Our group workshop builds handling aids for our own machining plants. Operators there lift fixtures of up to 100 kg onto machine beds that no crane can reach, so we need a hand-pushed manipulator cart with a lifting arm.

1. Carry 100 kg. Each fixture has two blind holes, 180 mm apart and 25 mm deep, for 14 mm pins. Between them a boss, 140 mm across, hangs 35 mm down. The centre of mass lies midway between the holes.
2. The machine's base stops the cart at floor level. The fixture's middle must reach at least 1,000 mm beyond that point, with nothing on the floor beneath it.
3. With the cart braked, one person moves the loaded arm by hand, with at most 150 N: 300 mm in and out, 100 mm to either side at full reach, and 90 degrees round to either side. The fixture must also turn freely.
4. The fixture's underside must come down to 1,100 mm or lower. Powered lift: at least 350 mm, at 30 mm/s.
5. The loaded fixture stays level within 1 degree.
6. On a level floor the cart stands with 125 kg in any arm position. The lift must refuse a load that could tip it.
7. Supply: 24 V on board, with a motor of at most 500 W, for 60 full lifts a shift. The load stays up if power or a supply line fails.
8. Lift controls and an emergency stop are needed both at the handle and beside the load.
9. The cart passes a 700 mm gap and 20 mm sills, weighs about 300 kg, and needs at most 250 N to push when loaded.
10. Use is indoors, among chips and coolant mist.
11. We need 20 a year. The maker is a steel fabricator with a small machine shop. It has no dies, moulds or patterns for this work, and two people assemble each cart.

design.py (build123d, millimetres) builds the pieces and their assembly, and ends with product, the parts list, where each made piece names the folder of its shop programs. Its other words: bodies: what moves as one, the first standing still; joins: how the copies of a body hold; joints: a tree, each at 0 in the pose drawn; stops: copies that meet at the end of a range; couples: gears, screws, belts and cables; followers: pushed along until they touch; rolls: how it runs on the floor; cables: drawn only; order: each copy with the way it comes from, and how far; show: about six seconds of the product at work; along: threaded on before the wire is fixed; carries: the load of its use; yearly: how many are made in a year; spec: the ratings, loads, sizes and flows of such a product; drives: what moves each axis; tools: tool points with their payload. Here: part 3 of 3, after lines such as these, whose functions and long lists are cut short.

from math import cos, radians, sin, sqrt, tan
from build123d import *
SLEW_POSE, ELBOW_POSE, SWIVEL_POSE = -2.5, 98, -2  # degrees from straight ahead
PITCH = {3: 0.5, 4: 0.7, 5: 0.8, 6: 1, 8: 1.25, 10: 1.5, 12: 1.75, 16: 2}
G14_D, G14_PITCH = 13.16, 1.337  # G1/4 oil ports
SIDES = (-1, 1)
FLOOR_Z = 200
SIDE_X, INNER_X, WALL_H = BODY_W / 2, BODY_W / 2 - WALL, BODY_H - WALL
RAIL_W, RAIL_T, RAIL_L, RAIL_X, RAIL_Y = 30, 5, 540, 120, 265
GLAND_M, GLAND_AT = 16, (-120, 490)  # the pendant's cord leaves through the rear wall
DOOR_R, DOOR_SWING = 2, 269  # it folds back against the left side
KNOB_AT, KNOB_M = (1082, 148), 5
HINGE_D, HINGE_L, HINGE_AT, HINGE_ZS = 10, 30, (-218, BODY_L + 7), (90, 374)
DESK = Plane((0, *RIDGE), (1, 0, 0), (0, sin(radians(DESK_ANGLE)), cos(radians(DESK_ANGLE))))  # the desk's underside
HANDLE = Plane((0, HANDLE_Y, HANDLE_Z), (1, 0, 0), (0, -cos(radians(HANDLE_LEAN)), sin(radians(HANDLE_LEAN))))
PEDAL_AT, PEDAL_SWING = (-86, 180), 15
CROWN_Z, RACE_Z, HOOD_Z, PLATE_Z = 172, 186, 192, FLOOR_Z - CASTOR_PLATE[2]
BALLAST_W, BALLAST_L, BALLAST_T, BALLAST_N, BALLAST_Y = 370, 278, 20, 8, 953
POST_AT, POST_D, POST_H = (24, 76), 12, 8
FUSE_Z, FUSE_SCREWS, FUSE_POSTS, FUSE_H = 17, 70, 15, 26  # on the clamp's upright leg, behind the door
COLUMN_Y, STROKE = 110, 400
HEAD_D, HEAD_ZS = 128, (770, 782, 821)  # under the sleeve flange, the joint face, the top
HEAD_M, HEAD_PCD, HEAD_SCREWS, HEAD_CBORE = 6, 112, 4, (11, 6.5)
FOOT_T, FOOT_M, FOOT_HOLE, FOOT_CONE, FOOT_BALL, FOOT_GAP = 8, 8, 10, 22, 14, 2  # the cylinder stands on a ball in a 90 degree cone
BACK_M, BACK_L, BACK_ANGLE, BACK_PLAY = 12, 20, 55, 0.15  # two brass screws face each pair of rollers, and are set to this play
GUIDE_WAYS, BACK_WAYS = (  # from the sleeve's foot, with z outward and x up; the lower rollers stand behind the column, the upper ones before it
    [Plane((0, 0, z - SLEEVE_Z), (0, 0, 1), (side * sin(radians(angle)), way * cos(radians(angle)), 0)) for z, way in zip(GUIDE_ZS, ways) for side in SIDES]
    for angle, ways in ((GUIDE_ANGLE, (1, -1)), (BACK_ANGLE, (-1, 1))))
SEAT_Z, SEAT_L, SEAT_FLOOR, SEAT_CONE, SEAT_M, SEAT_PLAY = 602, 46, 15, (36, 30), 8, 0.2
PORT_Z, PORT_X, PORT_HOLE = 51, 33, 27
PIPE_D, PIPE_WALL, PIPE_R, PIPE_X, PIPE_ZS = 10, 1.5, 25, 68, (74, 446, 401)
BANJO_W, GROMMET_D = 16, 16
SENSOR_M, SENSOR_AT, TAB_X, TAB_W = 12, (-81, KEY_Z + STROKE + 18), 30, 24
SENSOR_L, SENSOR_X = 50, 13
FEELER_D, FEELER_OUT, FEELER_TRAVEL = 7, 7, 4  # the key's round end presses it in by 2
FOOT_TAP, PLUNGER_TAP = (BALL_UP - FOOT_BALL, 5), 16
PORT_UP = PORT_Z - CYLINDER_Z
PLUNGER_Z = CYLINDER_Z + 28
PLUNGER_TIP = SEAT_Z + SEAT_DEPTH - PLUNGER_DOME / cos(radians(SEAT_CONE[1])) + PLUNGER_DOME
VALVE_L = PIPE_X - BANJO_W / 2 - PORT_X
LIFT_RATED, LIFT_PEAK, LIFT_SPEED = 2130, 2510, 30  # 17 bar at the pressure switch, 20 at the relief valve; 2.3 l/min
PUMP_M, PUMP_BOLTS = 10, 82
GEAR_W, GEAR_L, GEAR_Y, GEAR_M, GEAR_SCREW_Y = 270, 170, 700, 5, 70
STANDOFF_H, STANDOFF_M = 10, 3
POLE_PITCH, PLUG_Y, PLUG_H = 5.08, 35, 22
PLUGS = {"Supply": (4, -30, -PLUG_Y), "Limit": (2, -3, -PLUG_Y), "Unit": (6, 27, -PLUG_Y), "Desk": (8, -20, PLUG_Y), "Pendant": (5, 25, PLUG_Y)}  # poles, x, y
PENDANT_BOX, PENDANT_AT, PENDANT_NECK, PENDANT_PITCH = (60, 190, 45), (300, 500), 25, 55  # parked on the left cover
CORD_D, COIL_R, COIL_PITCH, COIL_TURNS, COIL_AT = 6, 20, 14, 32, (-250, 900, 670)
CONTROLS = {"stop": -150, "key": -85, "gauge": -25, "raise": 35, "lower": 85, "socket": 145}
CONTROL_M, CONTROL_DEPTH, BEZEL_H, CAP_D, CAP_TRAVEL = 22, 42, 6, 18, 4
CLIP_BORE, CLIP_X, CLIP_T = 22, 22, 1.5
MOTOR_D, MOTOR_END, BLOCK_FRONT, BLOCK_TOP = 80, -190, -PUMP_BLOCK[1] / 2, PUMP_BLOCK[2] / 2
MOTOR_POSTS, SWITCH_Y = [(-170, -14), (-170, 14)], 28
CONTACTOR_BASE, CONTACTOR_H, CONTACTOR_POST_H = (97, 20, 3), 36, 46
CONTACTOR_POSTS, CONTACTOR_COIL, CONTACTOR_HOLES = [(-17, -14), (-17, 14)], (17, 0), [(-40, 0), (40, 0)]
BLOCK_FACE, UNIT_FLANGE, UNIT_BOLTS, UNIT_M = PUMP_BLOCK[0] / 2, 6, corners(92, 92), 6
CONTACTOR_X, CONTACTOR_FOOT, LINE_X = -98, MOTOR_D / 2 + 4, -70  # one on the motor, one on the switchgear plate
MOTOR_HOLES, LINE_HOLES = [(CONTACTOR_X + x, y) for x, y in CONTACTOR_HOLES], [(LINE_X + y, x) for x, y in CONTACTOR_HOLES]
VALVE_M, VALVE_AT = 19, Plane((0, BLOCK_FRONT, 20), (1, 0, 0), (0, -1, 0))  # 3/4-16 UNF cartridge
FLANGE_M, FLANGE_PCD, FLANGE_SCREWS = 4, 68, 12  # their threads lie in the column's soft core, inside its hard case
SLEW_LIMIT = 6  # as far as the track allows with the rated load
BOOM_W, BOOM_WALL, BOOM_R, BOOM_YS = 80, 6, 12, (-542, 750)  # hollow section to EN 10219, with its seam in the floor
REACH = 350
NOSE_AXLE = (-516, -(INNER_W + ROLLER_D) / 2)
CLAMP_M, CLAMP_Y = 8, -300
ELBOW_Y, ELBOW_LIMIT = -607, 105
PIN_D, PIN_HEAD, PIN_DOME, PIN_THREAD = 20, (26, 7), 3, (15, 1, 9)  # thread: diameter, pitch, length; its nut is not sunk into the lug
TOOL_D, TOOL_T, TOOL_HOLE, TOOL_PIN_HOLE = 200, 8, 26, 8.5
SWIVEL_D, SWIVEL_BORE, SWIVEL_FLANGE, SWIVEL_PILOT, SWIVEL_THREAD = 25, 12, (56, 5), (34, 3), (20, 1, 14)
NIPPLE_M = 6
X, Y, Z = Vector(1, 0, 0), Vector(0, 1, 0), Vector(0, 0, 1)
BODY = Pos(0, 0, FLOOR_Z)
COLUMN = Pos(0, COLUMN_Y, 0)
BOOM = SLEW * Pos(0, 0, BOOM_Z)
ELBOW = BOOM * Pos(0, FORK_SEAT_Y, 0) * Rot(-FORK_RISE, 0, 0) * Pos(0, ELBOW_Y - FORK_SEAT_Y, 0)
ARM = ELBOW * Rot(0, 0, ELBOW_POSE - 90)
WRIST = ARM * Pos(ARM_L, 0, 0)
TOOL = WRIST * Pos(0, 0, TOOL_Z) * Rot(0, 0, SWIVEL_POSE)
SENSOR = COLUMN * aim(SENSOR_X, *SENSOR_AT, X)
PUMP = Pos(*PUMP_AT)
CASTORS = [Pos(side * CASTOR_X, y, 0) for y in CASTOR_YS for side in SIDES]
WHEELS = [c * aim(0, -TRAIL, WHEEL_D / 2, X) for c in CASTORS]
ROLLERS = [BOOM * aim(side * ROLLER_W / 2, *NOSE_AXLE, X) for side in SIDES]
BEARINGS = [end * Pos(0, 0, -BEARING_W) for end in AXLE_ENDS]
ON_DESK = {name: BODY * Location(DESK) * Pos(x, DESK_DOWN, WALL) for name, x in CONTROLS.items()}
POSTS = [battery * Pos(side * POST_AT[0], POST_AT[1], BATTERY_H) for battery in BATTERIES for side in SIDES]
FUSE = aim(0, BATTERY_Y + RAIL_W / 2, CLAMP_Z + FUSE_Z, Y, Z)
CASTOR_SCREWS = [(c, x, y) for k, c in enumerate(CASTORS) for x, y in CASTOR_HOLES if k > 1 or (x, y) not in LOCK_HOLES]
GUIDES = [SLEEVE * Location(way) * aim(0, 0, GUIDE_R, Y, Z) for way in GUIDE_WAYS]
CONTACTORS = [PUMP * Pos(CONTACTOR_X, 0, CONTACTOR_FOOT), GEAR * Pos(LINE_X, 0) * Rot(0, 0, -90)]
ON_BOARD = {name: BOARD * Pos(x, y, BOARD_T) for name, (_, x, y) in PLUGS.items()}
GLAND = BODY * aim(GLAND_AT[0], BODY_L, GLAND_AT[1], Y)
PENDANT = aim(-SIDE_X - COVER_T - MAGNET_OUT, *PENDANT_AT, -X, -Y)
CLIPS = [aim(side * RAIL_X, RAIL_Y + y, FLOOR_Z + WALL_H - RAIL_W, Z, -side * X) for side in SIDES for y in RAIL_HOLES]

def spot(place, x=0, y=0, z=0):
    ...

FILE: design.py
def rounded(d, way, bend=4):
    """Points and directions along these corners, each rounded at so many diameters."""
    way = [Vector(p) for p in way]
    runs = [(b - a).normalized() for a, b in zip(way, way[1:])]
    through = [(way[0], runs[0])]
    for corner, before, after in zip(way[1:], runs, runs[1:]):
        reach = max(bend * d * tan(radians(before.get_angle(after)) / 2), 3)
        through += [(corner - before * reach, before), (corner + after * reach, after)]
    return [*through, (way[-1], runs[-1])]


def laid(d, colour, through):
    return {"d": d, "finish": f"{colour} rubber", "through": [["frame", list(p), list(w)] for p, w in through]}


def cable(d, colour, *way, bend=4):
    return laid(d, colour, rounded(d, way, bend))


def coil():
    """The coiled length of the pendant's cord, by quarter turns; it runs forward along the left side."""
    lead = Y * COIL_PITCH / 360
    rays = [(angle, X * sin(radians(angle)) - Z * cos(radians(angle))) for angle in range(0, 360 * COIL_TURNS + 1, 90)]
    return [(Vector(COIL_AT) + ray * COIL_R - lead * angle, (ray.cross(Y) * COIL_R * radians(1) - lead).normalized()) for angle, ray in rays]


def above(point, z):
    return Vector(point.X, point.Y, z)


def under_desk(name, x=0, drop=35):
    """A device's terminal, and a corner below it."""
    return [spot(ON_DESK[name], x, 0, -CONTROL_DEPTH), spot(ON_DESK[name], x, 0, -CONTROL_DEPTH - drop)]


def clipped(clips, u, v, run=40):
    """Forward through these clips, at u, v from the middle of their loops."""
    loops = [spot(CLIPS[k], CLIP_X, 0, -CLIP_BORE / 2 - CLIP_T) + Vector(u, 0, v) for k in clips]
    return [loops[0] + Y * run, loops[-1] - Y * run]


MINUS, LINK_A, LINK_B, PLUS = (spot(post, 0, 0, POST_H) for post in POSTS)
FUSE_OUT, FUSE_IN = (spot(FUSE, 0, side * FUSE_POSTS, FUSE_H) for side in SIDES)
MOTOR_PLUS, MOTOR_MINUS = (spot(PUMP, *post, MOTOR_D / 2 + 10) for post in MOTOR_POSTS)
MAIN_OUT, MAIN_IN, LINE_IN, LINE_OUT = (spot(place, *post, CONTACTOR_POST_H) for place in CONTACTORS for post in CONTACTOR_POSTS)
MAIN_COIL, LINE_COIL = (spot(place, *CONTACTOR_COIL, CONTACTOR_H) for place in CONTACTORS)
VALVE, OVERLOAD, LIMIT = spot(PUMP, 0, BLOCK_FRONT - 30, 60), spot(PUMP, 0, SWITCH_Y, BLOCK_TOP + 40), spot(SENSOR, 0, 0, SENSOR_L)
PENDANT_LEAD = spot(PENDANT, 0, PENDANT_BOX[1] / 2 + PENDANT_NECK, PENDANT_BOX[2] / 2)
CORD_OUT, CORD_BACK = spot(GLAND, 0, 0, 55), COIL_AT[1] + 40
LANE = 4  # cables lie this far from the middle of a clip


def arch(d, colour, start, end, z, bend=4):
    return cable(d, colour, start, above(start, z), above(end, z), end, bend=bend)


def pole(name, *poles):
    """The top of a board plug, amid these poles."""
    return spot(ON_BOARD[name], (sum(poles) / len(poles) - (PLUGS[name][0] + 1) / 2) * POLE_PITCH, 0, PLUG_H)


def down_to(point, z=420):
    return [above(point, z), point]


# Supply: two 12 V 18 Ah batteries in series, 24 V, behind a 40 A fuse on their clamp and the key isolator. No pole is tied to the body.
# Power rail, 24 V 28 A in 6 mm2: batteries, fuse, key isolator, line contactor, pump contactor, pump motor, and back to the batteries.
# Control rail, 24 V 2 A: in 2.5 mm2 from the line contactor's live post to Supply plug 1 and 2 and the board's 3 A fuse, in 1 mm2 from there on.
# Every switch lies in its coil's own circuit; the five plugs differ in poles and coding.
#   Emergency stops: Desk plug 3 and 4, then Pendant plug 1 and 2, in series with all that follows. Either drops both contactors and shuts the lowering valve.
#   Line contactor's coil, 0.6 A: Supply plug 3 and 4, fed only while a raise button is held. It cuts the motor even if the pump contactor welds.
#   Raise buttons: Desk plug 5 and 6, or Pendant plug 3 and 4; then the limit switch, Limit plug; then the pressure switch, Unit plug 1 and 2;
#     then the pump contactor's coil, 0.6 A, Unit plug 3 and 4.
#   Lower buttons: Desk plug 7 and 8, or Pendant plug 3 and 5; then the lowering valve, 0.8 A, Unit plug 5 and 6.
#   Charge gauge: Desk plug 1 and 2. Charging socket, 3 A with its own fuse: in 2.5 mm2 to the main fuse, ahead of the key.
# With the key on and no button held, only gauge and lamp draw: 25 mA.
# Grey cables have two cores, and the pendant's cord five; drawn out, it is 4.5 m long and reaches the tool plate.
CABLES = [
    arch(5, "black", LINK_A, LINK_B, LINK_A.Z + 25, bend=3.2),
    arch(6, "red", PLUS, FUSE_IN, 605),
    cable(6, "red", *under_desk("key", 5), *down_to(FUSE_OUT, 620)),
    cable(6, "red", *under_desk("key", -5), *clipped([1], LANE, LANE), *down_to(LINE_IN, 560)),
    arch(6, "red", LINE_OUT, MAIN_IN, 490),
    arch(6, "red", MAIN_OUT, MOTOR_PLUS, MAIN_OUT.Z + 35),
    cable(6, "black", MINUS, above(MINUS, 610), *clipped([1, 0], -LANE, LANE), *down_to(MOTOR_MINUS, 500)),
    cable(3, "red", *under_desk("socket", 5, 60), *down_to(FUSE_OUT, 640)),
    cable(3, "black", *under_desk("socket", -5, 80), *down_to(MINUS, 625)),
    *[cable(5, "grey", *under_desk(name, 0, drop), *clipped([3], u * LANE, v * LANE, 45), *down_to(pole("Desk", first, first + 1)))
      for name, first, u, v, drop in (("stop", 3, -1, -1, 60), ("raise", 5, 1, 1, 35), ("lower", 7, 1, -1, 50))],
    *[cable(2, colour, *under_desk("gauge", 5 * side), *clipped([3], side * 1.2 - LANE, LANE, 45), *down_to(pole("Desk", k)))
      for colour, k, side in (("red", 1, -1), ("black", 2, 1))],
    arch(3, "red", LINE_IN, pole("Supply", 1), 320),
    arch(3, "black", MOTOR_MINUS, pole("Supply", 2), 410),
    arch(5, "grey", LINE_COIL, pole("Supply", 3, 4), 345),
    arch(5, "grey", OVERLOAD, pole("Unit", 1, 2), 455),
    arch(5, "grey", MAIN_COIL, pole("Unit", 3, 4), 470),
    cable(5, "grey", VALVE, above(VALVE, 425), (pole("Unit", 5, 6).X, VALVE.Y, 425), *down_to(pole("Unit", 5, 6), 425)),
    cable(4, "grey", LIMIT, (RAIL_X - CLIP_X, LIMIT.Y, LIMIT.Z), *clipped([2], 0, 0, 30)[::-1], *down_to(pole("Limit", 1, 2))),
    laid(CORD_D, "black", [
        *rounded(CORD_D, [*down_to(pole("Pendant", 3), 400)[::-1], *clipped([1], 0, -LANE, 45)[::-1], spot(GLAND, 0, 0, -60), CORD_OUT,
                          (COIL_AT[0] - COIL_R, CORD_OUT.Y, CORD_OUT.Z), (COIL_AT[0] - COIL_R, CORD_BACK, COIL_AT[2])]),
        *coil(),
        *rounded(CORD_D, [above(PENDANT_LEAD, COIL_AT[2]) + Y * 80, *down_to(PENDANT_LEAD, COIL_AT[2])]),
    ]),
]

# ---------------------------------------------------------------- Product

BLUE, WHITE, GOLD, ZINC, BLACK = "#0b62b0 paint", "#f1f0e8 paint", "brass", "zinc steel", "blackened steel"  # GOLD is yellow-passivated zinc
S235, S355, DC01, DX51 = "mild steel S235", "structural steel S355", "steel DC01", "galvanised steel DX51D"
C45, CRMO, BRONZE = "steel C45", "alloy steel 42CrMo4", "phosphor bronze"
MADE = [
    (S235, BLUE, ["Base plate", "Front pad", "Rear pad", "Front wall", "Side wall", "Deck", "Column bulkhead", "Gusset", "Frame rail", "Pump bracket",
                  "Sensor tab", "Handle", "Handle cap", "Oil pipe"]),
    (S355, BLUE, ["Column sleeve", "Sleeve foot", "Sleeve flange", "Roller cheek", "Guide head"]),
    (DC01, BLUE, ["Front cover", "Side cover", "Rear door"]),
    (S235, "dark grey paint", ["Ballast plate", "Castor lock"]),
    (DX51, ZINC, ["Battery tray", "Switchgear plate"]),
    (S235, ZINC, ["Battery clamp"]),
    ("hardened shaft steel", "chrome", ["Column"]),
    (S355, GOLD, ["Column flange", "Stop ring", "Inner tube", "Fork", "Tail carriage"]),
    (S355, WHITE, ["Head disc", "Slew spigot", "Boom tube", "Nose collar", "Forearm", "Plate spigot", "Tool plate"]),
    (S235, WHITE, ["Nose plate", "Boom strip", "Stop block", "Tail hoop", "Tail cheek"]),
    ("wear steel 450 HB", BLACK, ["Boom track"]),
    ("spring steel", "steel", ["Drag spring"]),
    (C45, BLACK, ["Tail axle", "Stop dog", "Guide axle"]),
    (CRMO, BLACK, ["Ball seat", "Tail wheel", "Stop peg", "Roller rocker"]),
    (C45, WHITE, ["Tool pin", "Nose axle"]),
    (CRMO, BLUE, ["Elbow pin"]),
    (BRONZE, "bronze", ["Guide key", "Guide pad", "Axle button", "Elbow washer", "Swivel bush"]),
    ("FR4", "green plastic", ["Control board"]),
]
BARE_INSIDE = {"Tool plate": {"inside": "steel"}}
# Screws without a lock washer or locknut are fitted with medium thread lock, named so or not.
STANDARD = {
    "Cover screw, thread lock": "ISO7380 M5x8", "Cover nut": "CLINCH M5", "Switchgear screw, thread lock": "ISO7380 M5x8", "Switchgear nut": "CLINCH M5",
    "Clip screw": "ISO7380 M5x8", "Board screw": "ISO7380 M3x6", "Gland": "GLAND M16", "Pendant magnet": "MAGNET 25x5",
    "Castor bolt, thread lock": "ISO4017 M10x25", "Lock bolt, thread lock": "ISO4017 M10x65", "Pump bolt, thread lock": "ISO4017 M10x20",
    "Ballast bolt": "ISO4017 M16x220", "Ballast washer": "ISO7089 M16", "Ballast nut": "ISO4032 M16",
    "Clinch nut": "CLINCH M6", "Tie rod": "ROD M6x190", "Tie nut": "ISO7040 M6", "Fuse screw": "ISO7380 M5x10", "Flange bolt": "ISO4762 M6x16", "Contactor screw, thread lock": "ISO7380 M5x10",
    "Foot screw, thread lock": "ISO7380 M8x12", "Cheek set screw": "ISO4026 M5x8", "Back nut": "ISO4035 M12", "Seat screw": "ISO4762 M8x20",
    "Head screw": "ISO4762 M6x40", "Key screw": "ISO4762 M8x60", "Flange screw": "ISO10642 M4x12",
    "Stop screw": "ISO4762 M12x25", "Block screw": "ISO4762 M6x16", "Tail screw, thread lock": "ISO7380 M6x10", "Axle set screw": "ISO4026 M6x16",
    "Top pad screw, thread lock": "ISO4026 M12x16", "Pad nut": "ISO4035 M12", "Side pad screw, thread lock": "ISO4026 M12x10",
    "Track screw": "ISO7380 M5x16", "Track nut": "ISO7040 M5", "Peg screw": "ISO4762 M8x60", "Buffer dowel": "ISO2338 6x18",
    "Pin set screw": "ISO4026 M8x16", "Tool pin screw": "ISO7380 M8x20",
}
PAINTED = {"Cover screw, thread lock": ZINC, "Stop screw": BLUE, "Top pad screw, thread lock": WHITE, "Pad nut": WHITE, "Side pad screw, thread lock": WHITE, "Tail screw, thread lock": BLACK}


def thread(male, d, pitch, start, end):
    return {"male": male, "d": d, "pitch": pitch, "from": list(start), "to": list(end)}


def along_z(male, d, pitch, start, end):
    return thread(male, d, pitch, (0, 0, start), (0, 0, end))


def bought(name, material, finish, grams, *threads):
    return {"bought": name, "material": material, "finish": finish, "grams": grams} | ({"threads": list(threads)} if threads else {})


CASTOR = "swivel castor 160 x 40, 300 kg, plate 135 x 110, front pair with brake pedal"
CYLINDER = "single-acting hydraulic plunger cylinder 40 x 400, 160 bar, ball ends tapped M8, port G1/4"
TRACK_ROLLER = "sealed needle bearing track roller NATR 17 PP X, cylindrical, 17 x 40 x 21"
BEARING = "sealed double row ball bearing 3205 2RS, 25 x 52 x 20.6"
BUTTON, STOP, ISOLATOR = "push button 22 mm, 24 V 3 A, hold to run", "emergency stop button 22 mm, latching, 24 V 3 A", "key isolator switch 22 mm, 24 V 50 A"
LIMIT_SWITCH = "plunger limit switch M12 x 50, 24 V 3 A, normally closed"
PENDANT_STATION = "pendant station with raise and lower buttons and emergency stop, 24 V 3 A, IP65"
DRY_BUSH = "PTFE-lined steel-backed plain bearing bush ISO 3547, maintenance-free"
PANEL_THREAD = along_z(True, CONTROL_M, 1, 0, -18)
UNITS = {
    "Castor plate": bought(CASTOR, "steel", ZINC, 650),
    "Braked fork": bought(CASTOR, "steel", ZINC, 1150),
    "Swivel fork": bought(CASTOR, "steel", ZINC, 900),
    "Wheel centre": bought(CASTOR, "PA6", "black plastic", 330),
    "Tyre": bought(CASTOR, "rubber", "#8d8a80 rubber", 430),
    "Brake pedal": bought(CASTOR, "steel", ZINC, 90),
    "Lock spacer": bought("spacer sleeve 11 x 18 x 35", "steel", BLACK, 44),
    "Hinge pin": bought("weld-on lift-off hinge 60 x 10, pin half", S235, BLUE, 25),
    "Hinge socket": bought("weld-on lift-off hinge 60 x 10, socket half", S235, BLUE, 17),
    "Door knob": bought("knurled thumb screw DIN 464 M5x10", "steel", "chrome", 16, along_z(True, KNOB_M, PITCH[KNOB_M], 0, -10)),
    "Battery": bought("sealed lead battery 12 V 18 Ah, 181 x 77 x 167", "ABS", "black plastic", 5400),
    "Battery spacer": bought("foam pad 181 x 167 x 6", "foam", "black rubber", 18),
    "Terminal boot": bought("insulating boot for a 12 mm post", "rubber EPDM", "black rubber", 3),
    "Fuse holder": bought("MIDI fuse holder with cover and fuse 40 A 32 V", "PA6-GF30", "black plastic", 45),
    "Cable clip": bought("cable P-clip 22", "PA6", "black plastic", 3),
    "Standoff": bought("hexagon standoff M3 x 10, male and female", "brass", "brass", 2, along_z(True, 3, 0.5, 0, -6), along_z(False, 3, 0.5, STANDOFF_H, STANDOFF_H - 7)),
    **{f"{name} plug": bought(f"coded header and plug MSTB 2.5/{poles}, 5.08 pitch, 12 A", "PA6", "green plastic", 2.5 * poles) for name, (poles, _, _) in PLUGS.items()},
    "Gland nut": bought("gland locknut M16 x 1.5", "PA6", "black plastic", 2, along_z(False, GLAND_M, 1.5, 0, 5)),
    "Pendant": bought(PENDANT_STATION, "PA6", "yellow plastic", 380),
    "Pendant button": bought(PENDANT_STATION, "PA6", "black plastic", 3),
    "Pendant stop": bought(PENDANT_STATION, "PA6", "red plastic", 12),
    "Push button": bought(BUTTON, "PA6", "chrome", 30, PANEL_THREAD),
    "Button cap": bought(BUTTON, "PA6", "black plastic", 3),
    "Emergency stop button": bought(STOP, "PA6", "yellow plastic", 35, PANEL_THREAD),
    "Stop mushroom": bought(STOP, "PA6", "red plastic", 12),
    "Key isolator": bought(ISOLATOR, "PA6", "black plastic", 60, PANEL_THREAD),
    "Isolator key": bought(ISOLATOR, "PA6", "red plastic", 8),
    "Charge gauge": bought("LED battery charge gauge 24 V, 22 mm", "PC", "black plastic", 25, PANEL_THREAD),
    "Charging socket": bought("keyed charging socket 24 V 3 A, 22 mm, with fuse", "PA6", "black plastic", 25, PANEL_THREAD),
    "Panel nut": bought("panel nut M22 x 1", "PA6", "black plastic", 2, along_z(False, CONTROL_M, 1, 0, 5)),
    "Limit switch": bought(LIMIT_SWITCH, "brass", "chrome", 28, along_z(True, SENSOR_M, 1, 0, SENSOR_L)),
    "Limit plunger": bought(LIMIT_SWITCH, "steel", "steel", 6),
    "Sensor nut": bought("sensor nut M12 x 1", "brass", "chrome", 4, along_z(False, SENSOR_M, 1, 0, 4)),
    "Pump block": bought("power unit manifold with gear pump 0.8 cm3, 2.3 l/min, check valve and 20 bar relief valve", "aluminium", "aluminium", 2100,
                         *[thread(False, G14_D, G14_PITCH, (0, y, BLOCK_TOP), (0, y, BLOCK_TOP - 13)) for y in (0, SWITCH_Y)],
                         thread(False, VALVE_M, 1.588, VALVE_AT.origin, VALVE_AT.origin + Y * 16),
                         *[thread(False, UNIT_M, PITCH[UNIT_M], (-BLOCK_FACE, y, z), (BLOCK_FACE, y, z)) for y, z in UNIT_BOLTS],
                         *[thread(False, PUMP_M, PITCH[PUMP_M], (0, -BLOCK_FRONT, side * PUMP_BOLTS / 2), (0, -BLOCK_FRONT - 16, side * PUMP_BOLTS / 2)) for side in SIDES]),
    "Pump motor": bought("power unit DC motor 24 V 500 W 2900 rpm, with suppressor", "steel", "black paint", 3000,
                         *[thread(False, GEAR_M, PITCH[GEAR_M], (x, y, CONTACTOR_FOOT), (x, y, CONTACTOR_FOOT - 10)) for x, y in MOTOR_HOLES]),
    "Contactor": bought("contactor 24 V 80 A", "PA6-GF30", "#c9a227 plastic", 350),
    "Oil tank": bought("power unit tank 1.5 l with breather", "steel", "dark grey paint", 1200),
    "Lowering valve": bought("normally closed solenoid valve 24 V 19 W with 2.3 l/min flow regulator and manual override, 3/4-16 UNF", "steel", "black paint", 300, along_z(True, VALVE_M, 1.588, 0, -14)),
    "Pressure switch": bought("pressure switch G1/4, 24 V 3 A, opens at 17 bar", "steel", ZINC, 90, along_z(True, G14_D, G14_PITCH, 0, -11)),
    "Pipe union": bought("cutting-ring union 10L x G1/4", "steel", ZINC, 55, along_z(True, G14_D, G14_PITCH, 0, -11)),
    "Burst valve": bought("line-burst valve in a G1/4 extension", "steel", BLUE, 50, along_z(True, G14_D, G14_PITCH, 0, -11), along_z(False, G14_D, G14_PITCH, VALVE_L, VALVE_L - 13)),
    "Banjo": bought("banjo G1/4 with cutting ring for 10 mm pipe", "steel", BLUE, 45),
    "Banjo bolt": bought("banjo bolt G1/4 with bonded seals", "steel", ZINC, 30, along_z(True, G14_D, G14_PITCH, -BANJO_W, -BANJO_W - 10)),
    "Grommet": bought("grommet 10 x 16 x 6", "rubber NBR", "black rubber", 2),
    "Cylinder barrel": bought(CYLINDER, "steel", "black paint", 2900, thread(False, G14_D, G14_PITCH, (PORT_X, 0, PORT_UP), (PORT_X - 13, 0, PORT_UP)),
                              along_z(False, FOOT_M, PITCH[FOOT_M], *FOOT_TAP)),
    "Cylinder plunger": bought(CYLINDER, "steel", "chrome", 5300, along_z(False, SEAT_M, PITCH[SEAT_M], PLUNGER_TIP - PLUNGER_Z, PLUNGER_TIP - PLUNGER_Z - PLUNGER_TAP)),
    "Wiper": bought("metal-cased wiper seal 80 x 90 x 7/10, polyurethane", "TPU", "black rubber", 14),
    "Back screw, thread lock": bought("brass set screw DIN 913, M12 x 20", "brass", "brass", 15, along_z(True, BACK_M, PITCH[BACK_M], 0, -BACK_L)),
    "Circlip": bought("internal circlip DIN 472, 60 x 2", "spring steel", BLACK, 13) | {"flexible": True},
    "Upper slew bush": bought(f"{DRY_BUSH}, 55 x 60 x 20", "steel", "steel", 67),
    "Lower slew bush": bought(f"{DRY_BUSH}, 40 x 44 x 20", "steel", "steel", 39),
    "Elbow bush": bought(f"{DRY_BUSH}, 20 x 23 x 15", "steel", "steel", 11),
    "Thrust washer": bought("self-lubricating polymer thrust washer 62 x 90 x 2", "acetal (POM)", "dark grey plastic", 10),
    "Elbow wave washer": bought("wave spring washer 17 x 30, 0.5 thick, 2.1 high when free", "spring steel", BLACK, 2),
    "Wave washer": bought("wave spring washer 21 x 37, 0.5 thick, 2.4 high when free", "spring steel", BLACK, 3),
    "Stop washer": bought("serrated lock washer 13 x 18 x 1.2", "spring steel", BLUE, 1),
    "Buffer": bought("elastomer buffer 40 x 16 x 15, polyurethane 90 Shore A", "TPU", "#c8862a rubber", 10),
    "Tail shim": bought("shim washer DIN 988, 6 x 12 x 0.5", "steel", "steel", 0.3),
    "Bearing inner ring": bought(BEARING, "bearing steel 100Cr6", "steel", 65),
    "Bearing outer ring": bought(BEARING, "bearing steel 100Cr6", "steel", 115),
    "Roller race": bought(TRACK_ROLLER, "bearing steel 100Cr6", "steel", 48),
    "Roller": bought(TRACK_ROLLER, "bearing steel 100Cr6", "steel", 96),
    "Clamp knob": bought("star knob 40 with brass-tipped clamp screw M8 x 15", "steel", "#8f2318 plastic", 40, along_z(True, CLAMP_M, PITCH[CLAMP_M], 0, -15)),
    "Elbow nut": bought("locknut KM 2, M15 x 1, with nylon patch", "steel", BLACK, 10, along_z(False, *PIN_THREAD[:2], 0, 5)),
    "Swivel nut": bought("self-locking nut GUK M20 x 1", "steel", BLACK, 30, along_z(False, *SWIVEL_THREAD[:2], 0, 9.6)),
    "Grease nipple": bought("grease nipple DIN 71412 A M6", "steel", ZINC, 3, along_z(True, NIPPLE_M, PITCH[NIPPLE_M], 0, -5.5)),
}


def each(piece, *numbers):
    return [f"{piece}-{n}" for n in numbers]


def every(piece, count):
    return each(piece, *range(1, count + 1))


def one(*pieces):
    return [f"{piece}-1" for piece in pieces]


def joined(how, first, *others):
    return [[first, other, how] for other in others]


def put(names, *moves, **more):
    """A step of the assembly; the moves lead from the place outward."""
    names = [names] if isinstance(names, str) else names
    if len(moves) == 1:
        return {"put": names, "from": list(moves[0].normalized()), "travel": moves[0].length} | more
    return {"put": names} | ({"path": [list(move) for move in moves]} if moves else {}) | more


def fit_inside(names, move):
    """A step beside the sleeve: off its place, further aside, down, and out through the front window."""
    return put(names, move, X * (35 if move.X > 0 else -35), -Z * 80, -Y * 300)


def group(name, *steps):
    return {"group": name, "steps": list(steps)}


def joint(name, kind, on, moves, place, axis, **more):
    return {"name": name, "type": kind, "on": on, "moves": moves, "at": list(place.position), "axis": list(axis)} | more


AHEAD, RIGHT = spot(BOOM, 0, -1) - spot(BOOM), spot(BOOM, 1) - spot(BOOM)
FORK_AHEAD, FORK_UP = spot(ELBOW, 0, -1) - spot(ELBOW), spot(ELBOW, 0, 0, 1) - spot(ELBOW)
OUTWARD = spot(ARM, 1) - spot(ARM)
DESK_UP = DESK.z_dir
WHEEL_NAMES = ["front left wheel", "front right wheel", "rear left wheel", "rear right wheel"]
HANDS = ("left", "right")
GUIDE_NAMES = [f"{level} {hand} guide roller" for level in ("lower", "upper") for hand in HANDS]
TAIL_NAMES = [f"{axle} {hand} tail wheel" for axle in ("rear", "front") for hand in HANDS]
PUSHED = {"raise": "Button cap-1", "lower": "Button cap-2", "stop": "Stop mushroom-1"}
CASTOR_PIECES = [[f"Castor plate-{k}", f"Wheel centre-{k}", f"Tyre-{k}", *([f"Braked fork-{k}", f"Brake pedal-{k}"] if k < 3 else [f"Swivel fork-{k - 2}"])] for k in (1, 2, 3, 4)]
COVER_NUTS = {"Front wall-1": every("Cover nut", 8), "Side wall-1": each("Cover nut", *range(9, 17)), "Side wall-2": each("Cover nut", *range(17, 26))}
BOARD_PLUGS = [f"{name} plug-1" for name in PLUGS]
OUT_RIGHT, OUT_REAR, OUT_FRONT = X * 450, Y * 330, -Y * 200
CLAMP_FREE, CLAMP_OFF, KNOB_FREE = -180, -360 * 11 / PITCH[CLAMP_M], 360 * 11 / PITCH[KNOB_M]

product = {
    "name": "Wheeled cart manipulator arm",
    "yearly": 20,

    "pieces": {name: {"folder": name.lower().replace(" ", "_"), "material": material, "finish": finish} | BARE_INSIDE.get(name, {})
               for material, finish, names in MADE for name in names}
    | {name: {"bought": size} | ({"finish": PAINTED[name]} if name in PAINTED else {}) for name, size in STANDARD.items()} | UNITS,
    "bodies": {
        "frame": ["Base plate-1"],  # with the front forks, which their locks keep from swivelling
        "column": [*one("Column", "Cylinder plunger", "Guide key", "Ball seat", "Seat screw", "Circlip", "Upper slew bush", "Lower slew bush"),
                   "Column flange-1", *every("Key screw", 2), *every("Flange screw", FLANGE_SCREWS)],
        "boom": [*one("Boom tube", "Head disc", "Slew spigot", "Thrust washer", "Stop ring", "Nose collar", "Nose plate", "Boom strip", "Tail hoop"),
                 "Roller rocker-1",
                 *one("Nose axle", "Axle set screw", "Top pad screw, thread lock", "Pad nut"), *every("Boom track", 2), *every("Track screw", 4), *every("Track nut", 4),
                 *every("Stop screw", 2), *every("Stop block", 2), *every("Block screw", 4), *every("Tail cheek", 2), *every("Tail screw, thread lock", 2), *every("Roller race", 2),
                 *every("Guide pad", 3), *every("Side pad screw, thread lock", 2), *every("Stop dog", 2), *every("Stop washer", 2), *every("Buffer", 2), *every("Buffer dowel", 2),
                 *every("Tail shim", 2)],
        "slide": [*one("Inner tube", "Fork", "Tail carriage", "Drag spring", "Stop peg", "Peg screw"), *every("Tail axle", 2), *every("Bearing inner ring", 4),
                  *every("Axle button", 4), *every("Elbow bush", 2)],
        "forearm": [*one("Forearm", "Elbow pin", "Elbow wave washer", "Elbow nut", "Pin set screw", "Grease nipple"), *every("Elbow washer", 2), *every("Swivel bush", 2)],
        "plate": [*one("Tool plate", "Plate spigot", "Wave washer", "Swivel nut"), *every("Tool pin", 2), *every("Tool pin screw", 2)],
        "limit plunger": ["Limit plunger-1"],
        "clamp knob": ["Clamp knob-1"],
        "door": ["Rear door-1", *every("Hinge socket", 2)],
        "door knob": ["Door knob-1"],
        "key": ["Isolator key-1"],
        **{f"{name} button": [cap] for name, cap in PUSHED.items()},
        **{f"{hand} nose roller": [f"Roller-{k}"] for k, hand in enumerate(HANDS, 1)},
        **{name: [f"Roller-{k}"] for k, name in enumerate(GUIDE_NAMES, 3)},
        **{name: [f"Tail wheel-{k}", f"Bearing outer ring-{k}"] for k, name in enumerate(TAIL_NAMES, 1)},
        **{name: [f"Wheel centre-{k}", f"Tyre-{k}"] for k, name in enumerate(WHEEL_NAMES, 1)},
        **{f"{hand} castor": [f"Swivel fork-{k}"] for k, hand in enumerate(HANDS, 1)},
        **{f"{hand} pedal": [f"Brake pedal-{k}"] for k, hand in enumerate(HANDS, 1)},
    },
    "joins": [
        # MAG fillet welds; the outside corners of the body are ground smooth
        *joined("weld", "Base plate-1", *every("Front pad", 2), *one("Rear pad", "Column sleeve", "Pump bracket", "Front wall", "Deck"),
                *every("Side wall", 2), *every("Gusset", 2), *every("Frame rail", 2)),
        *joined("weld", "Column sleeve-1", *one("Sleeve foot", "Sleeve flange", "Column bulkhead"), *every("Gusset", 4), *every("Roller cheek", 8)),
        *joined("weld", "Column bulkhead-1", *one("Front wall", "Sensor tab"), *every("Side wall", 2), *each("Gusset", 3, 4), *each("Roller cheek", 5, 6, 7, 8)),
        *joined("weld", "Front wall-1", *every("Side wall", 2)),
        *joined("weld", "Deck-1", "Front wall-1", *every("Side wall", 2), *each("Frame rail", 3, 4), *every("Hinge pin", 2)),
        *joined("weld", "Handle-1", *every("Side wall", 2), *every("Handle cap", 2)),
        *joined("weld", "Rear door-1", *every("Hinge socket", 2)),
        *joined("weld", "Boom tube-1", *one("Nose collar", "Nose plate", "Boom strip", "Head disc")),
        *joined("weld", "Head disc-1", "Slew spigot-1"),
        *joined("weld", "Tail hoop-1", *every("Tail cheek", 2)),
        *joined("weld", "Inner tube-1", "Fork-1", "Tail carriage-1"),
        *joined("weld", "Tool plate-1", "Plate spigot-1"),
        *joined("press", "Guide head-1", "Wiper-1"),
        *joined("press", "Column-1", "Upper slew bush-1"),
        *joined("press", "Ball seat-1", "Lower slew bush-1"),
        *joined("press", "Tail carriage-1", *every("Tail axle", 2)),
        *joined("press", "Switchgear plate-1", *every("Switchgear nut", 2)),
        *joined("press", "Fork-1", *every("Elbow bush", 2)),
        *joined("press", "Forearm-1", *every("Swivel bush", 2)),
        *joined("press", "Battery tray-1", *every("Clinch nut", 2)),
        *[[wall, nut, "press"] for wall, nuts in COVER_NUTS.items() for nut in nuts],
        *[[f"Battery-{(k + 1) // 2}", f"Terminal boot-{k}", "press"] for k in (1, 2, 3, 4)],  # rubber, pushed on by hand
        *joined("snap", "Column-1", "Circlip-1"),
        *joined("magnet", "Side cover-1", *every("Pendant magnet", 2)),
        *joined("glue", "Pendant-1", *every("Pendant magnet", 2)),
        *[[f"Tail wheel-{k}", f"Bearing outer ring-{k}", "glue"] for k in (1, 2, 3, 4)],  # retaining compound
        *[[f"{piece}-{k}", f"Buffer dowel-{k}", "press"] for piece in ("Stop block", "Buffer") for k in (1, 2)],
        *joined("crimp", "Oil pipe-1", *one("Banjo", "Pipe union")),  # cutting rings under union nuts, which can be undone
        *joined("solder", "Control board-1", *BOARD_PLUGS),  # only the header is soldered, and the plug pulls off it
    ],
    "joints": [
        joint("lift", "slide", "frame", "column", COLUMN * Pos(0, 0, HEAD_ZS[1]), Z, range=[0, STROKE]),
        joint("slew", "hinge", "column", "boom", COLUMN * Pos(0, 0, HEAD_ZS[1]), Z, range=[-SLEW_LIMIT - SLEW_POSE, SLEW_LIMIT - SLEW_POSE]),
        joint("reach clamp", "screw", "boom", "clamp knob", BOOM * Pos(0, CLAMP_Y, -BOOM_W / 2), Z, pitch=PITCH[CLAMP_M], range=[CLAMP_OFF, 0], comes_out=True),
        joint("reach", "slide", "boom", "slide", BOOM * Pos(0, NOSE_AXLE[0], 0), AHEAD, range=[0, REACH], after={"reach clamp": CLAMP_FREE}, holds_by=one("Clamp knob", "Inner tube")),
        joint("elbow", "hinge", "slide", "forearm", ELBOW, FORK_UP, range=[-ELBOW_LIMIT - ELBOW_POSE, ELBOW_LIMIT - ELBOW_POSE], holds_by=one("Elbow wave washer", "Fork")),
        joint("swivel", "hinge", "forearm", "plate", WRIST, FORK_UP, holds_by=["Wave washer-1", "Swivel bush-1"]),
        *[joint(f"{hand} nose roller", "hinge", "boom", f"{hand} nose roller", place, RIGHT) for hand, place in zip(HANDS, ROLLERS)],
        *[joint(name, "hinge", "frame", name, place, way.y_dir) for name, place, way in zip(GUIDE_NAMES, GUIDES, GUIDE_WAYS)],
        *[joint(name, "hinge", "slide", name, place, RIGHT) for name, place in zip(TAIL_NAMES, BEARINGS)],
        *[joint(f"{hand} castor", "hinge", "frame", f"{hand} castor", CASTORS[2 + k] * Pos(0, 0, RACE_Z), Z) for k, hand in enumerate(HANDS)],
        *[joint(name, "hinge", "frame" if k < 2 else f"{HANDS[k - 2]} castor", name, WHEELS[k], X) for k, name in enumerate(WHEEL_NAMES)],
        *[joint(f"{hand} brake", "hinge", "frame", f"{hand} pedal", CASTORS[k] * Pos(0, *PEDAL_AT), X, range=[0, PEDAL_SWING],
                holds_by=each("Brake pedal", k + 1) + each("Braked fork", k + 1)) for k, hand in enumerate(HANDS)],
        joint("top limit", "slide", "frame", "limit plunger", SENSOR, X, range=[0, FEELER_TRAVEL]),
        *[joint(name, "slide", "frame", f"{name} button", ON_DESK[name], -DESK_UP, range=[0, CAP_TRAVEL], holds_by="hand") for name in ("raise", "lower")],  # they spring back
        joint("stop", "slide", "frame", "stop button", ON_DESK["stop"], -DESK_UP, range=[0, CAP_TRAVEL], holds_by=one("Stop mushroom", "Emergency stop button")),
        joint("key", "hinge", "frame", "key", ON_DESK["key"], -DESK_UP, range=[0, 90], holds_by=one("Isolator key", "Key isolator")),
        joint("door knob", "screw", "frame", "door knob", BODY * Pos(SIDE_X, *KNOB_AT), X, pitch=PITCH[KNOB_M], range=[0, KNOB_FREE], comes_out=True),
        joint("door", "hinge", "frame", "door", BODY * Pos(*HINGE_AT, HINGE_ZS[0]), Z, range=[0, DOOR_SWING], after={"door knob": KNOB_FREE}, holds_by="hand"),  # once open, it lifts off its pins
    ],
    "stops": [
        {"joint": "lift", "at": 0, "between": one("Column flange", "Guide head")},
        {"joint": "lift", "at": STROKE, "between": one("Guide key", "Column sleeve")},
        *[{"joint": "slew", "at": side * SLEW_LIMIT - SLEW_POSE, "between": one("Stop dog", "Column flange")} for side in SIDES],
        {"joint": "reach", "at": 0, "between": ["Stop peg-1", "Buffer-2"]},
        {"joint": "reach", "at": REACH, "between": ["Stop peg-1", "Buffer-1"]},
        *[{"joint": "elbow", "at": side * ELBOW_LIMIT - ELBOW_POSE, "between": one("Forearm", "Fork")} for side in SIDES],
        {"joint": "door", "at": DOOR_SWING, "between": ["Rear door-1", "Cover screw, thread lock-10"]},
        *[{"joint": f"{hand} brake", "at": PEDAL_SWING, "between": [f"Brake pedal-{k}", f"Tyre-{k}"]} for k, hand in enumerate(HANDS, 1)],
    ],
    "couples": [
        *[{"follows": name, "drive": "lift", "between": [f"Roller-{k}", "Column-1"], "friction": True} for k, name in enumerate(GUIDE_NAMES, 3)],
        *[{"follows": f"{hand} nose roller", "drive": "reach", "between": [f"Roller-{k}", "Inner tube-1"], "friction": True} for k, hand in enumerate(HANDS, 1)],
        *[{"follows": name, "drive": "reach", "between": [f"Tail wheel-{k}", "Boom track-2"], "friction": True} for k, name in enumerate(TAIL_NAMES, 1)],
    ],
    "followers": [{"joint": "top limit", "between": one("Limit plunger", "Guide key"), "toward": -1}],
    "rolls": {"along": [0, -1, 0], "wheels": [[name, f"Tyre-{k}"] for k, name in enumerate(WHEEL_NAMES, 1)]},
    # The brake is the check valve with the shut lowering valve; the drive only lifts, and weight lowers
    "drives": [{"joint": "lift", "by": one("Cylinder barrel", "Cylinder plunger"), "rated": LIFT_RATED, "peak": LIFT_PEAK, "speed": LIFT_SPEED, "brake": True}],
    # The rated load holds wherever the stops let the arm go, with 1.5 against tipping on a level floor however the rear castors stand.
    # The cart would tip with 156 at full reach.
    "tools": [{"on": "Tool plate-1", "at": list(spot(TOOL, 0, 0, TOOL_T)), "payload_kg": 100}],
    "carries": [{"on": ["Tool plate-1"], "newtons": 1000}],
    "cables": CABLES,
    "order": [
        # The welded body; it is painted before anything else goes on
        put("Base plate-1"),
        put([*every("Front pad", 2), "Rear pad-1"], Z * 30),
        group("sleeve", put("Column sleeve-1"), put("Sleeve foot-1", -Z * 30),
              *[put(each("Roller cheek", 2 * k - 1, 2 * k), way.z_dir * 30) for k, way in enumerate(GUIDE_WAYS, 1)]),
        put("@sleeve", Z * 200),
        put(every("Gusset", 2), Y * 60, Z * 750),
        put([*every("Frame rail", 2), "Pump bracket-1"], Z * 750),
        group("bulkhead", put("Column bulkhead-1"), put([*each("Gusset", 3, 4), "Sensor tab-1"], -Z * 30)),
        put("@bulkhead", Z * 160),  # the cheeks are now reamed in line, before the walls close round them
        *[group(name, put(wall), put(nuts, way * 10)) for name, way, (wall, nuts) in zip(("front wall", "left wall", "right wall"), (Y, X, -X), COVER_NUTS.items())],
        put("@front wall", -Y * 110),
        put("@left wall", -X * 30),
        put("@right wall", X * 30),
        group("deck", put("Deck-1"), put(each("Frame rail", 3, 4), -Z * 550), put(every("Hinge pin", 2), Y * 30)),
        put("@deck", Z * 650),
        put("Sleeve flange-1", Z * 30),
        group("handle", put("Handle-1"), put(every("Handle cap", 2), -HANDLE.y_dir * 10)),
        put("@handle", HANDLE.y_dir * 200),
        # Castors and ballast
        *[put(pieces, -Z * 40) for pieces in CASTOR_PIECES],
        *[put([f"Castor bolt, thread lock-{k}" for k, (_, x, _) in enumerate(CASTOR_SCREWS, 1) if x * side > 0], -Z * 27, side * X * 20, -Z * 180) for side in SIDES],
        put(every("Lock spacer", 4), Y * 40),
        put(every("Castor lock", 2), Y * 60),
        put(every("Lock bolt, thread lock", 4), -Z * 70),
        *[put(name, Z * 35, OUT_REAR) for name in every("Ballast plate", BALLAST_N)],
        group("tray", put("Battery tray-1"), put(every("Clinch nut", 2), -Z * 10)),
        put("@tray", Z * 20, OUT_REAR),
        put(every("Ballast washer", 2), -Z * 20),
        put(every("Ballast bolt", 2), -Z * 225),  # with the body on trestles, as for the foot screw
        put(each("Ballast washer", 3, 4), Z * 40, OUT_REAR),
        put(every("Ballast nut", 2), Z * 40, OUT_REAR),
        # The lift
        *[step for k, way in enumerate(GUIDE_WAYS, 1) for step in (
            fit_inside([f"Roller race-{k + 2}", f"Roller-{k + 2}"], way.z_dir * 40),
            fit_inside(f"Guide axle-{k}", way.y_dir * 45 * (1 if way.y_dir.X * way.z_dir.X > 0 else -1)),
            fit_inside(each("Cheek set screw", 2 * k - 1, 2 * k), way.z_dir * 12))],
        put(one("Cylinder barrel", "Cylinder plunger"), Z * 780),
        put("Column-1", Z * 750),
        *[fit_inside(f"{piece}-{k}", way.z_dir * 25) for piece in ("Back screw, thread lock", "Back nut") for k, way in enumerate(BACK_WAYS, 1)],
        put("Guide key-1", OUT_FRONT),
        put(every("Key screw", 2), OUT_FRONT),
        group("seat", put("Ball seat-1"), put("Lower slew bush-1", Z * 30)),
        put("@seat", Z * 240),
        put("Seat screw-1", Z * 240),
        put("Circlip-1", Z * 190),
        put("Upper slew bush-1", Z * 30),
        group("head", put("Guide head-1"), put("Wiper-1", Z * 20)),
        put("@head", Z * 60),
        put(every("Head screw", HEAD_SCREWS), Z * 60),
        put("Burst valve-1", X * 45),
        put("Foot screw, thread lock-1", -Z * 20),
        put(every("Stop dog", 2), Z * 20),
        put("Column flange-1", Z * 20),
        put(every("Flange screw", FLANGE_SCREWS), Z * 30),
        put("Thrust washer-1", Z * 20),
        put("Stop ring-1", Z * 20),
        # Hydraulics and electrics; the pipe is swung in under the lower rollers, and its fittings come up to it
        put("Grommet-1", -Z * 20),
        put("Oil pipe-1", Z * 185, -Y * 450, turn={"at": [PIPE_X, COLUMN_Y, FLOOR_Z], "axis": list(Z), "angle": -25}),
        put("Banjo-1", -Z * 14, X * 20),
        put("Banjo bolt-1", X * 30),
        group("power unit", put("Pump block-1"), put("Pump motor-1", -X * 30), put(every("Flange bolt", 4), -X * 180), put("Oil tank-1", X * 30), put(each("Flange bolt", 5, 6, 7, 8), X * 200),
              put("Contactor-1", Z * 30), put(every("Contactor screw, thread lock", 2), Z * 60), put("Lowering valve-1", -Y * 30), put(one("Pipe union", "Pressure switch"), Z * 50)),
        put("@power unit", -Z * 14, X * 25, -Y * 32, OUT_RIGHT),
        put(every("Pump bolt, thread lock", 2), Y * 190, OUT_RIGHT),
        put(one("Limit switch", "Limit plunger"), X * 45, -Z * 60, OUT_FRONT),
        put("Sensor nut-1", X * 40, -Z * 60, OUT_FRONT),
        put("Sensor nut-2", -X * 26, -Y * 10, -Z * 60, OUT_FRONT),
        group("board", put("Control board-1"), put(BOARD_PLUGS, Z * 20)),
        group("switchgear", put("Switchgear plate-1"), put(every("Standoff", 4), Z * 20), put("@board", Z * 20), put(every("Board screw", 4), Z * 30),
              put(every("Switchgear nut", 2), -Z * 10), put("Contactor-2", Z * 20), put(each("Contactor screw, thread lock", 3, 4), Z * 60)),
        put("@switchgear", Z * 30, OUT_RIGHT),
        put(every("Switchgear screw, thread lock", 4), Z * 80, OUT_RIGHT),
        put(every("Cable clip", 4), -Z * 300, OUT_RIGHT),
        put(every("Clip screw", 4), -Z * 300, OUT_RIGHT),
        *[put(pieces, DESK_UP * 60) for pieces in (one("Emergency stop button", "Stop mushroom"), one("Key isolator", "Isolator key"), one("Push button", "Button cap"),
                                                 ["Push button-2", "Button cap-2"], one("Charge gauge", "Charging socket"))],
        put(every("Panel nut", len(CONTROLS)), -DESK_UP * 50, -Z * 150, OUT_REAR),
        put("Gland-1", Y * 30),
        put("Gland nut-1", -Y * 20, -Z * 150, OUT_REAR),
        *[put(name, Z * 35, OUT_REAR) for name in ("Battery-1", "Battery spacer-1", "Battery-2")],
        put(every("Tie rod", 2), Z * 50, OUT_REAR),
        group("clamp", put("Battery clamp-1"), put("Fuse holder-1", Y * 20), put(every("Fuse screw", 2), Y * 40)),
        put("@clamp", Z * 20, OUT_REAR),
        put(every("Tie nut", 2), Z * 35, OUT_REAR),
        put(every("Terminal boot", 4), Z * 20, OUT_REAR),
        # The arm; each weldment is painted or plated before its bushes, rollers and screws go in
        *[group(name, put([f"Bearing inner ring-{k}", f"Bearing outer ring-{k}"]), put(f"Tail wheel-{k}", RIGHT * 30)) for k, name in enumerate(TAIL_NAMES, 1)],
        group("nose rollers", put("Roller rocker-1"), *[put([f"Roller race-{k}", f"Roller-{k}"], side * RIGHT * 30) for k, side in zip((1, 2), SIDES)]),
        group("slide", put("Inner tube-1"), put("Fork-1", AHEAD * 60), put("Tail carriage-1", -AHEAD * 60), put("Elbow bush-1", -FORK_UP * 30), put("Elbow bush-2", FORK_UP * 30),
              put(every("Tail axle", 2), RIGHT * 50), put("Drag spring-1", RIGHT * 70),
              *[put(name, side * RIGHT * 30) for k, (side, wheel) in enumerate(zip(SIDES * 2, TAIL_NAMES), 1) for name in (f"@{wheel}", f"Axle button-{k}")]),
        group("tail cap", put("Tail hoop-1"), put("Tail cheek-1", -RIGHT * 20), put("Tail cheek-2", RIGHT * 20)),
        group("head disc", put("Head disc-1"), put("Slew spigot-1", -Z * 30)),
        *[group(f"stop {k}", put(f"Stop block-{k}"), put(f"Buffer dowel-{k}", Z * 20), put(f"Buffer-{k}", Z * 20)) for k in (1, 2)],
        group("boom", put("Boom tube-1"), put("Nose collar-1", AHEAD * 80), put("Nose plate-1", AHEAD * 20), put("Boom strip-1", -Z * 30), put("@head disc", -Z * 30),
              put("@slide", -AHEAD * 1400), put(every("Boom track", 2), -AHEAD * 550),
              put("@nose rollers", -Z * 60), put("Nose axle-1", RIGHT * 110), put("Axle set screw-1", -AHEAD * 30),
              put("Stop peg-1", -Z * 50), put("Peg screw-1", -Z * 70),
              put(every("Track screw", 2), -Z * 25), put(each("Track screw", 3, 4), Z * 25), put(every("Track nut", 2), Z * 12, -AHEAD * 30), put(each("Track nut", 3, 4), -Z * 12, -AHEAD * 30),
              put("@stop 1", -Z * 30), put("@stop 2", -Z * 30), put(every("Block screw", 4), -Z * 30),
              put("Guide pad-1", Z * 30), put("Top pad screw, thread lock-1", Z * 20), put("Pad nut-1", Z * 20),
              *[put(name, side * RIGHT * 30) for k, side in zip((1, 2), SIDES) for name in (f"Guide pad-{k + 1}", f"Side pad screw, thread lock-{k}")], put("Clamp knob-1", -Z * 20),
              put("@tail cap", -AHEAD * 50), put(every("Tail shim", 2), AHEAD * 30), put("Tail screw, thread lock-1", -RIGHT * 20), put("Tail screw, thread lock-2", RIGHT * 20)),
        put("@boom", Z * 230),
        put(every("Stop washer", 2), Z * 100),
        put(every("Stop screw", 2), Z * 100),
        group("plate", put("Tool plate-1"), put("Plate spigot-1", -FORK_UP * 20), put(every("Tool pin", 2), FORK_UP * 30), put(every("Tool pin screw", 2), -FORK_UP * 30)),
        group("forearm", put("Forearm-1"), put("Swivel bush-1", -FORK_UP * 20), put("Swivel bush-2", FORK_UP * 20), put("Grease nipple-1", OUTWARD * 20),
              put("@plate", FORK_UP * 60), put("Wave washer-1", -FORK_UP * 20), put("Swivel nut-1", -FORK_UP * 20)),
        put("@forearm", FORK_AHEAD * 80),
        put(every("Elbow washer", 2), FORK_AHEAD * 80),
        put("Elbow pin-1", FORK_UP * 90),
        put("Elbow wave washer-1", -FORK_UP * 20),
        put("Elbow nut-1", -FORK_UP * 20),
        put("Pin set screw-1", -OUTWARD * 30),
        # Covers
        put("Front cover-1", -Y * 30),
        put(every("Cover screw, thread lock", 8), -Y * 20),
        put("Side cover-1", -X * 30),
        put(each("Cover screw, thread lock", *range(9, 17)), -X * 20),
        put("Side cover-2", X * 30),
        put(each("Cover screw, thread lock", *range(17, 25)), X * 20),
        group("door", put("Rear door-1"), put(every("Hinge socket", 2), -X * 20)),
        put("@door", Z * 22, Y * 60),
        put("Door knob-1", X * 20),
        group("pendant", put([*one("Pendant", "Pendant stop"), *every("Pendant button", 2)]), put(every("Pendant magnet", 2), X * 10)),
        put("@pendant", -X * 30),
    ],
    "show": [
        {"move": {"roll": 250}, "seconds": 1},
        {"move": {"left brake": PEDAL_SWING, "right brake": PEDAL_SWING, "key": 90, "reach clamp": CLAMP_FREE, "elbow": -ELBOW_POSE}, "seconds": 1.2},
        {"move": {"raise": CAP_TRAVEL}, "seconds": 0.1},
        {"move": {"lift": 350}, "seconds": 1.3},
        {"move": {"raise": 0}, "seconds": 0.1},
        {"move": {"reach": REACH, "slew": SLEW_LIMIT - SLEW_POSE, "swivel": 90}, "seconds": 1.3},
        {"move": {"raise": CAP_TRAVEL}, "seconds": 0.1},
        {"move": {"lift": STROKE, "slew": -SLEW_LIMIT - SLEW_POSE}, "seconds": 0.7},
        {"move": {"raise": 0}, "seconds": 0.1},
        {"move": {"reach": 0, "slew": 0, "elbow": 0, "swivel": 0}, "seconds": 1.3},
        {"move": {"lower": CAP_TRAVEL, "reach clamp": 0}, "seconds": 0.2},
        {"move": {"lift": 0}, "seconds": 1.1},
        {"move": {"lower": 0}, "seconds": 0.1},
    ],
    "spec": {"grams": 300000, "volts": 24, "watts": 500,
             "flows": [{"of": "oil", "bar": 25, "in": list(spot(PUMP, 0, 0, BLOCK_TOP - 20)), "out": list(spot(COLUMN, 10, 0, PORT_Z)), "bore": 4}]},
}
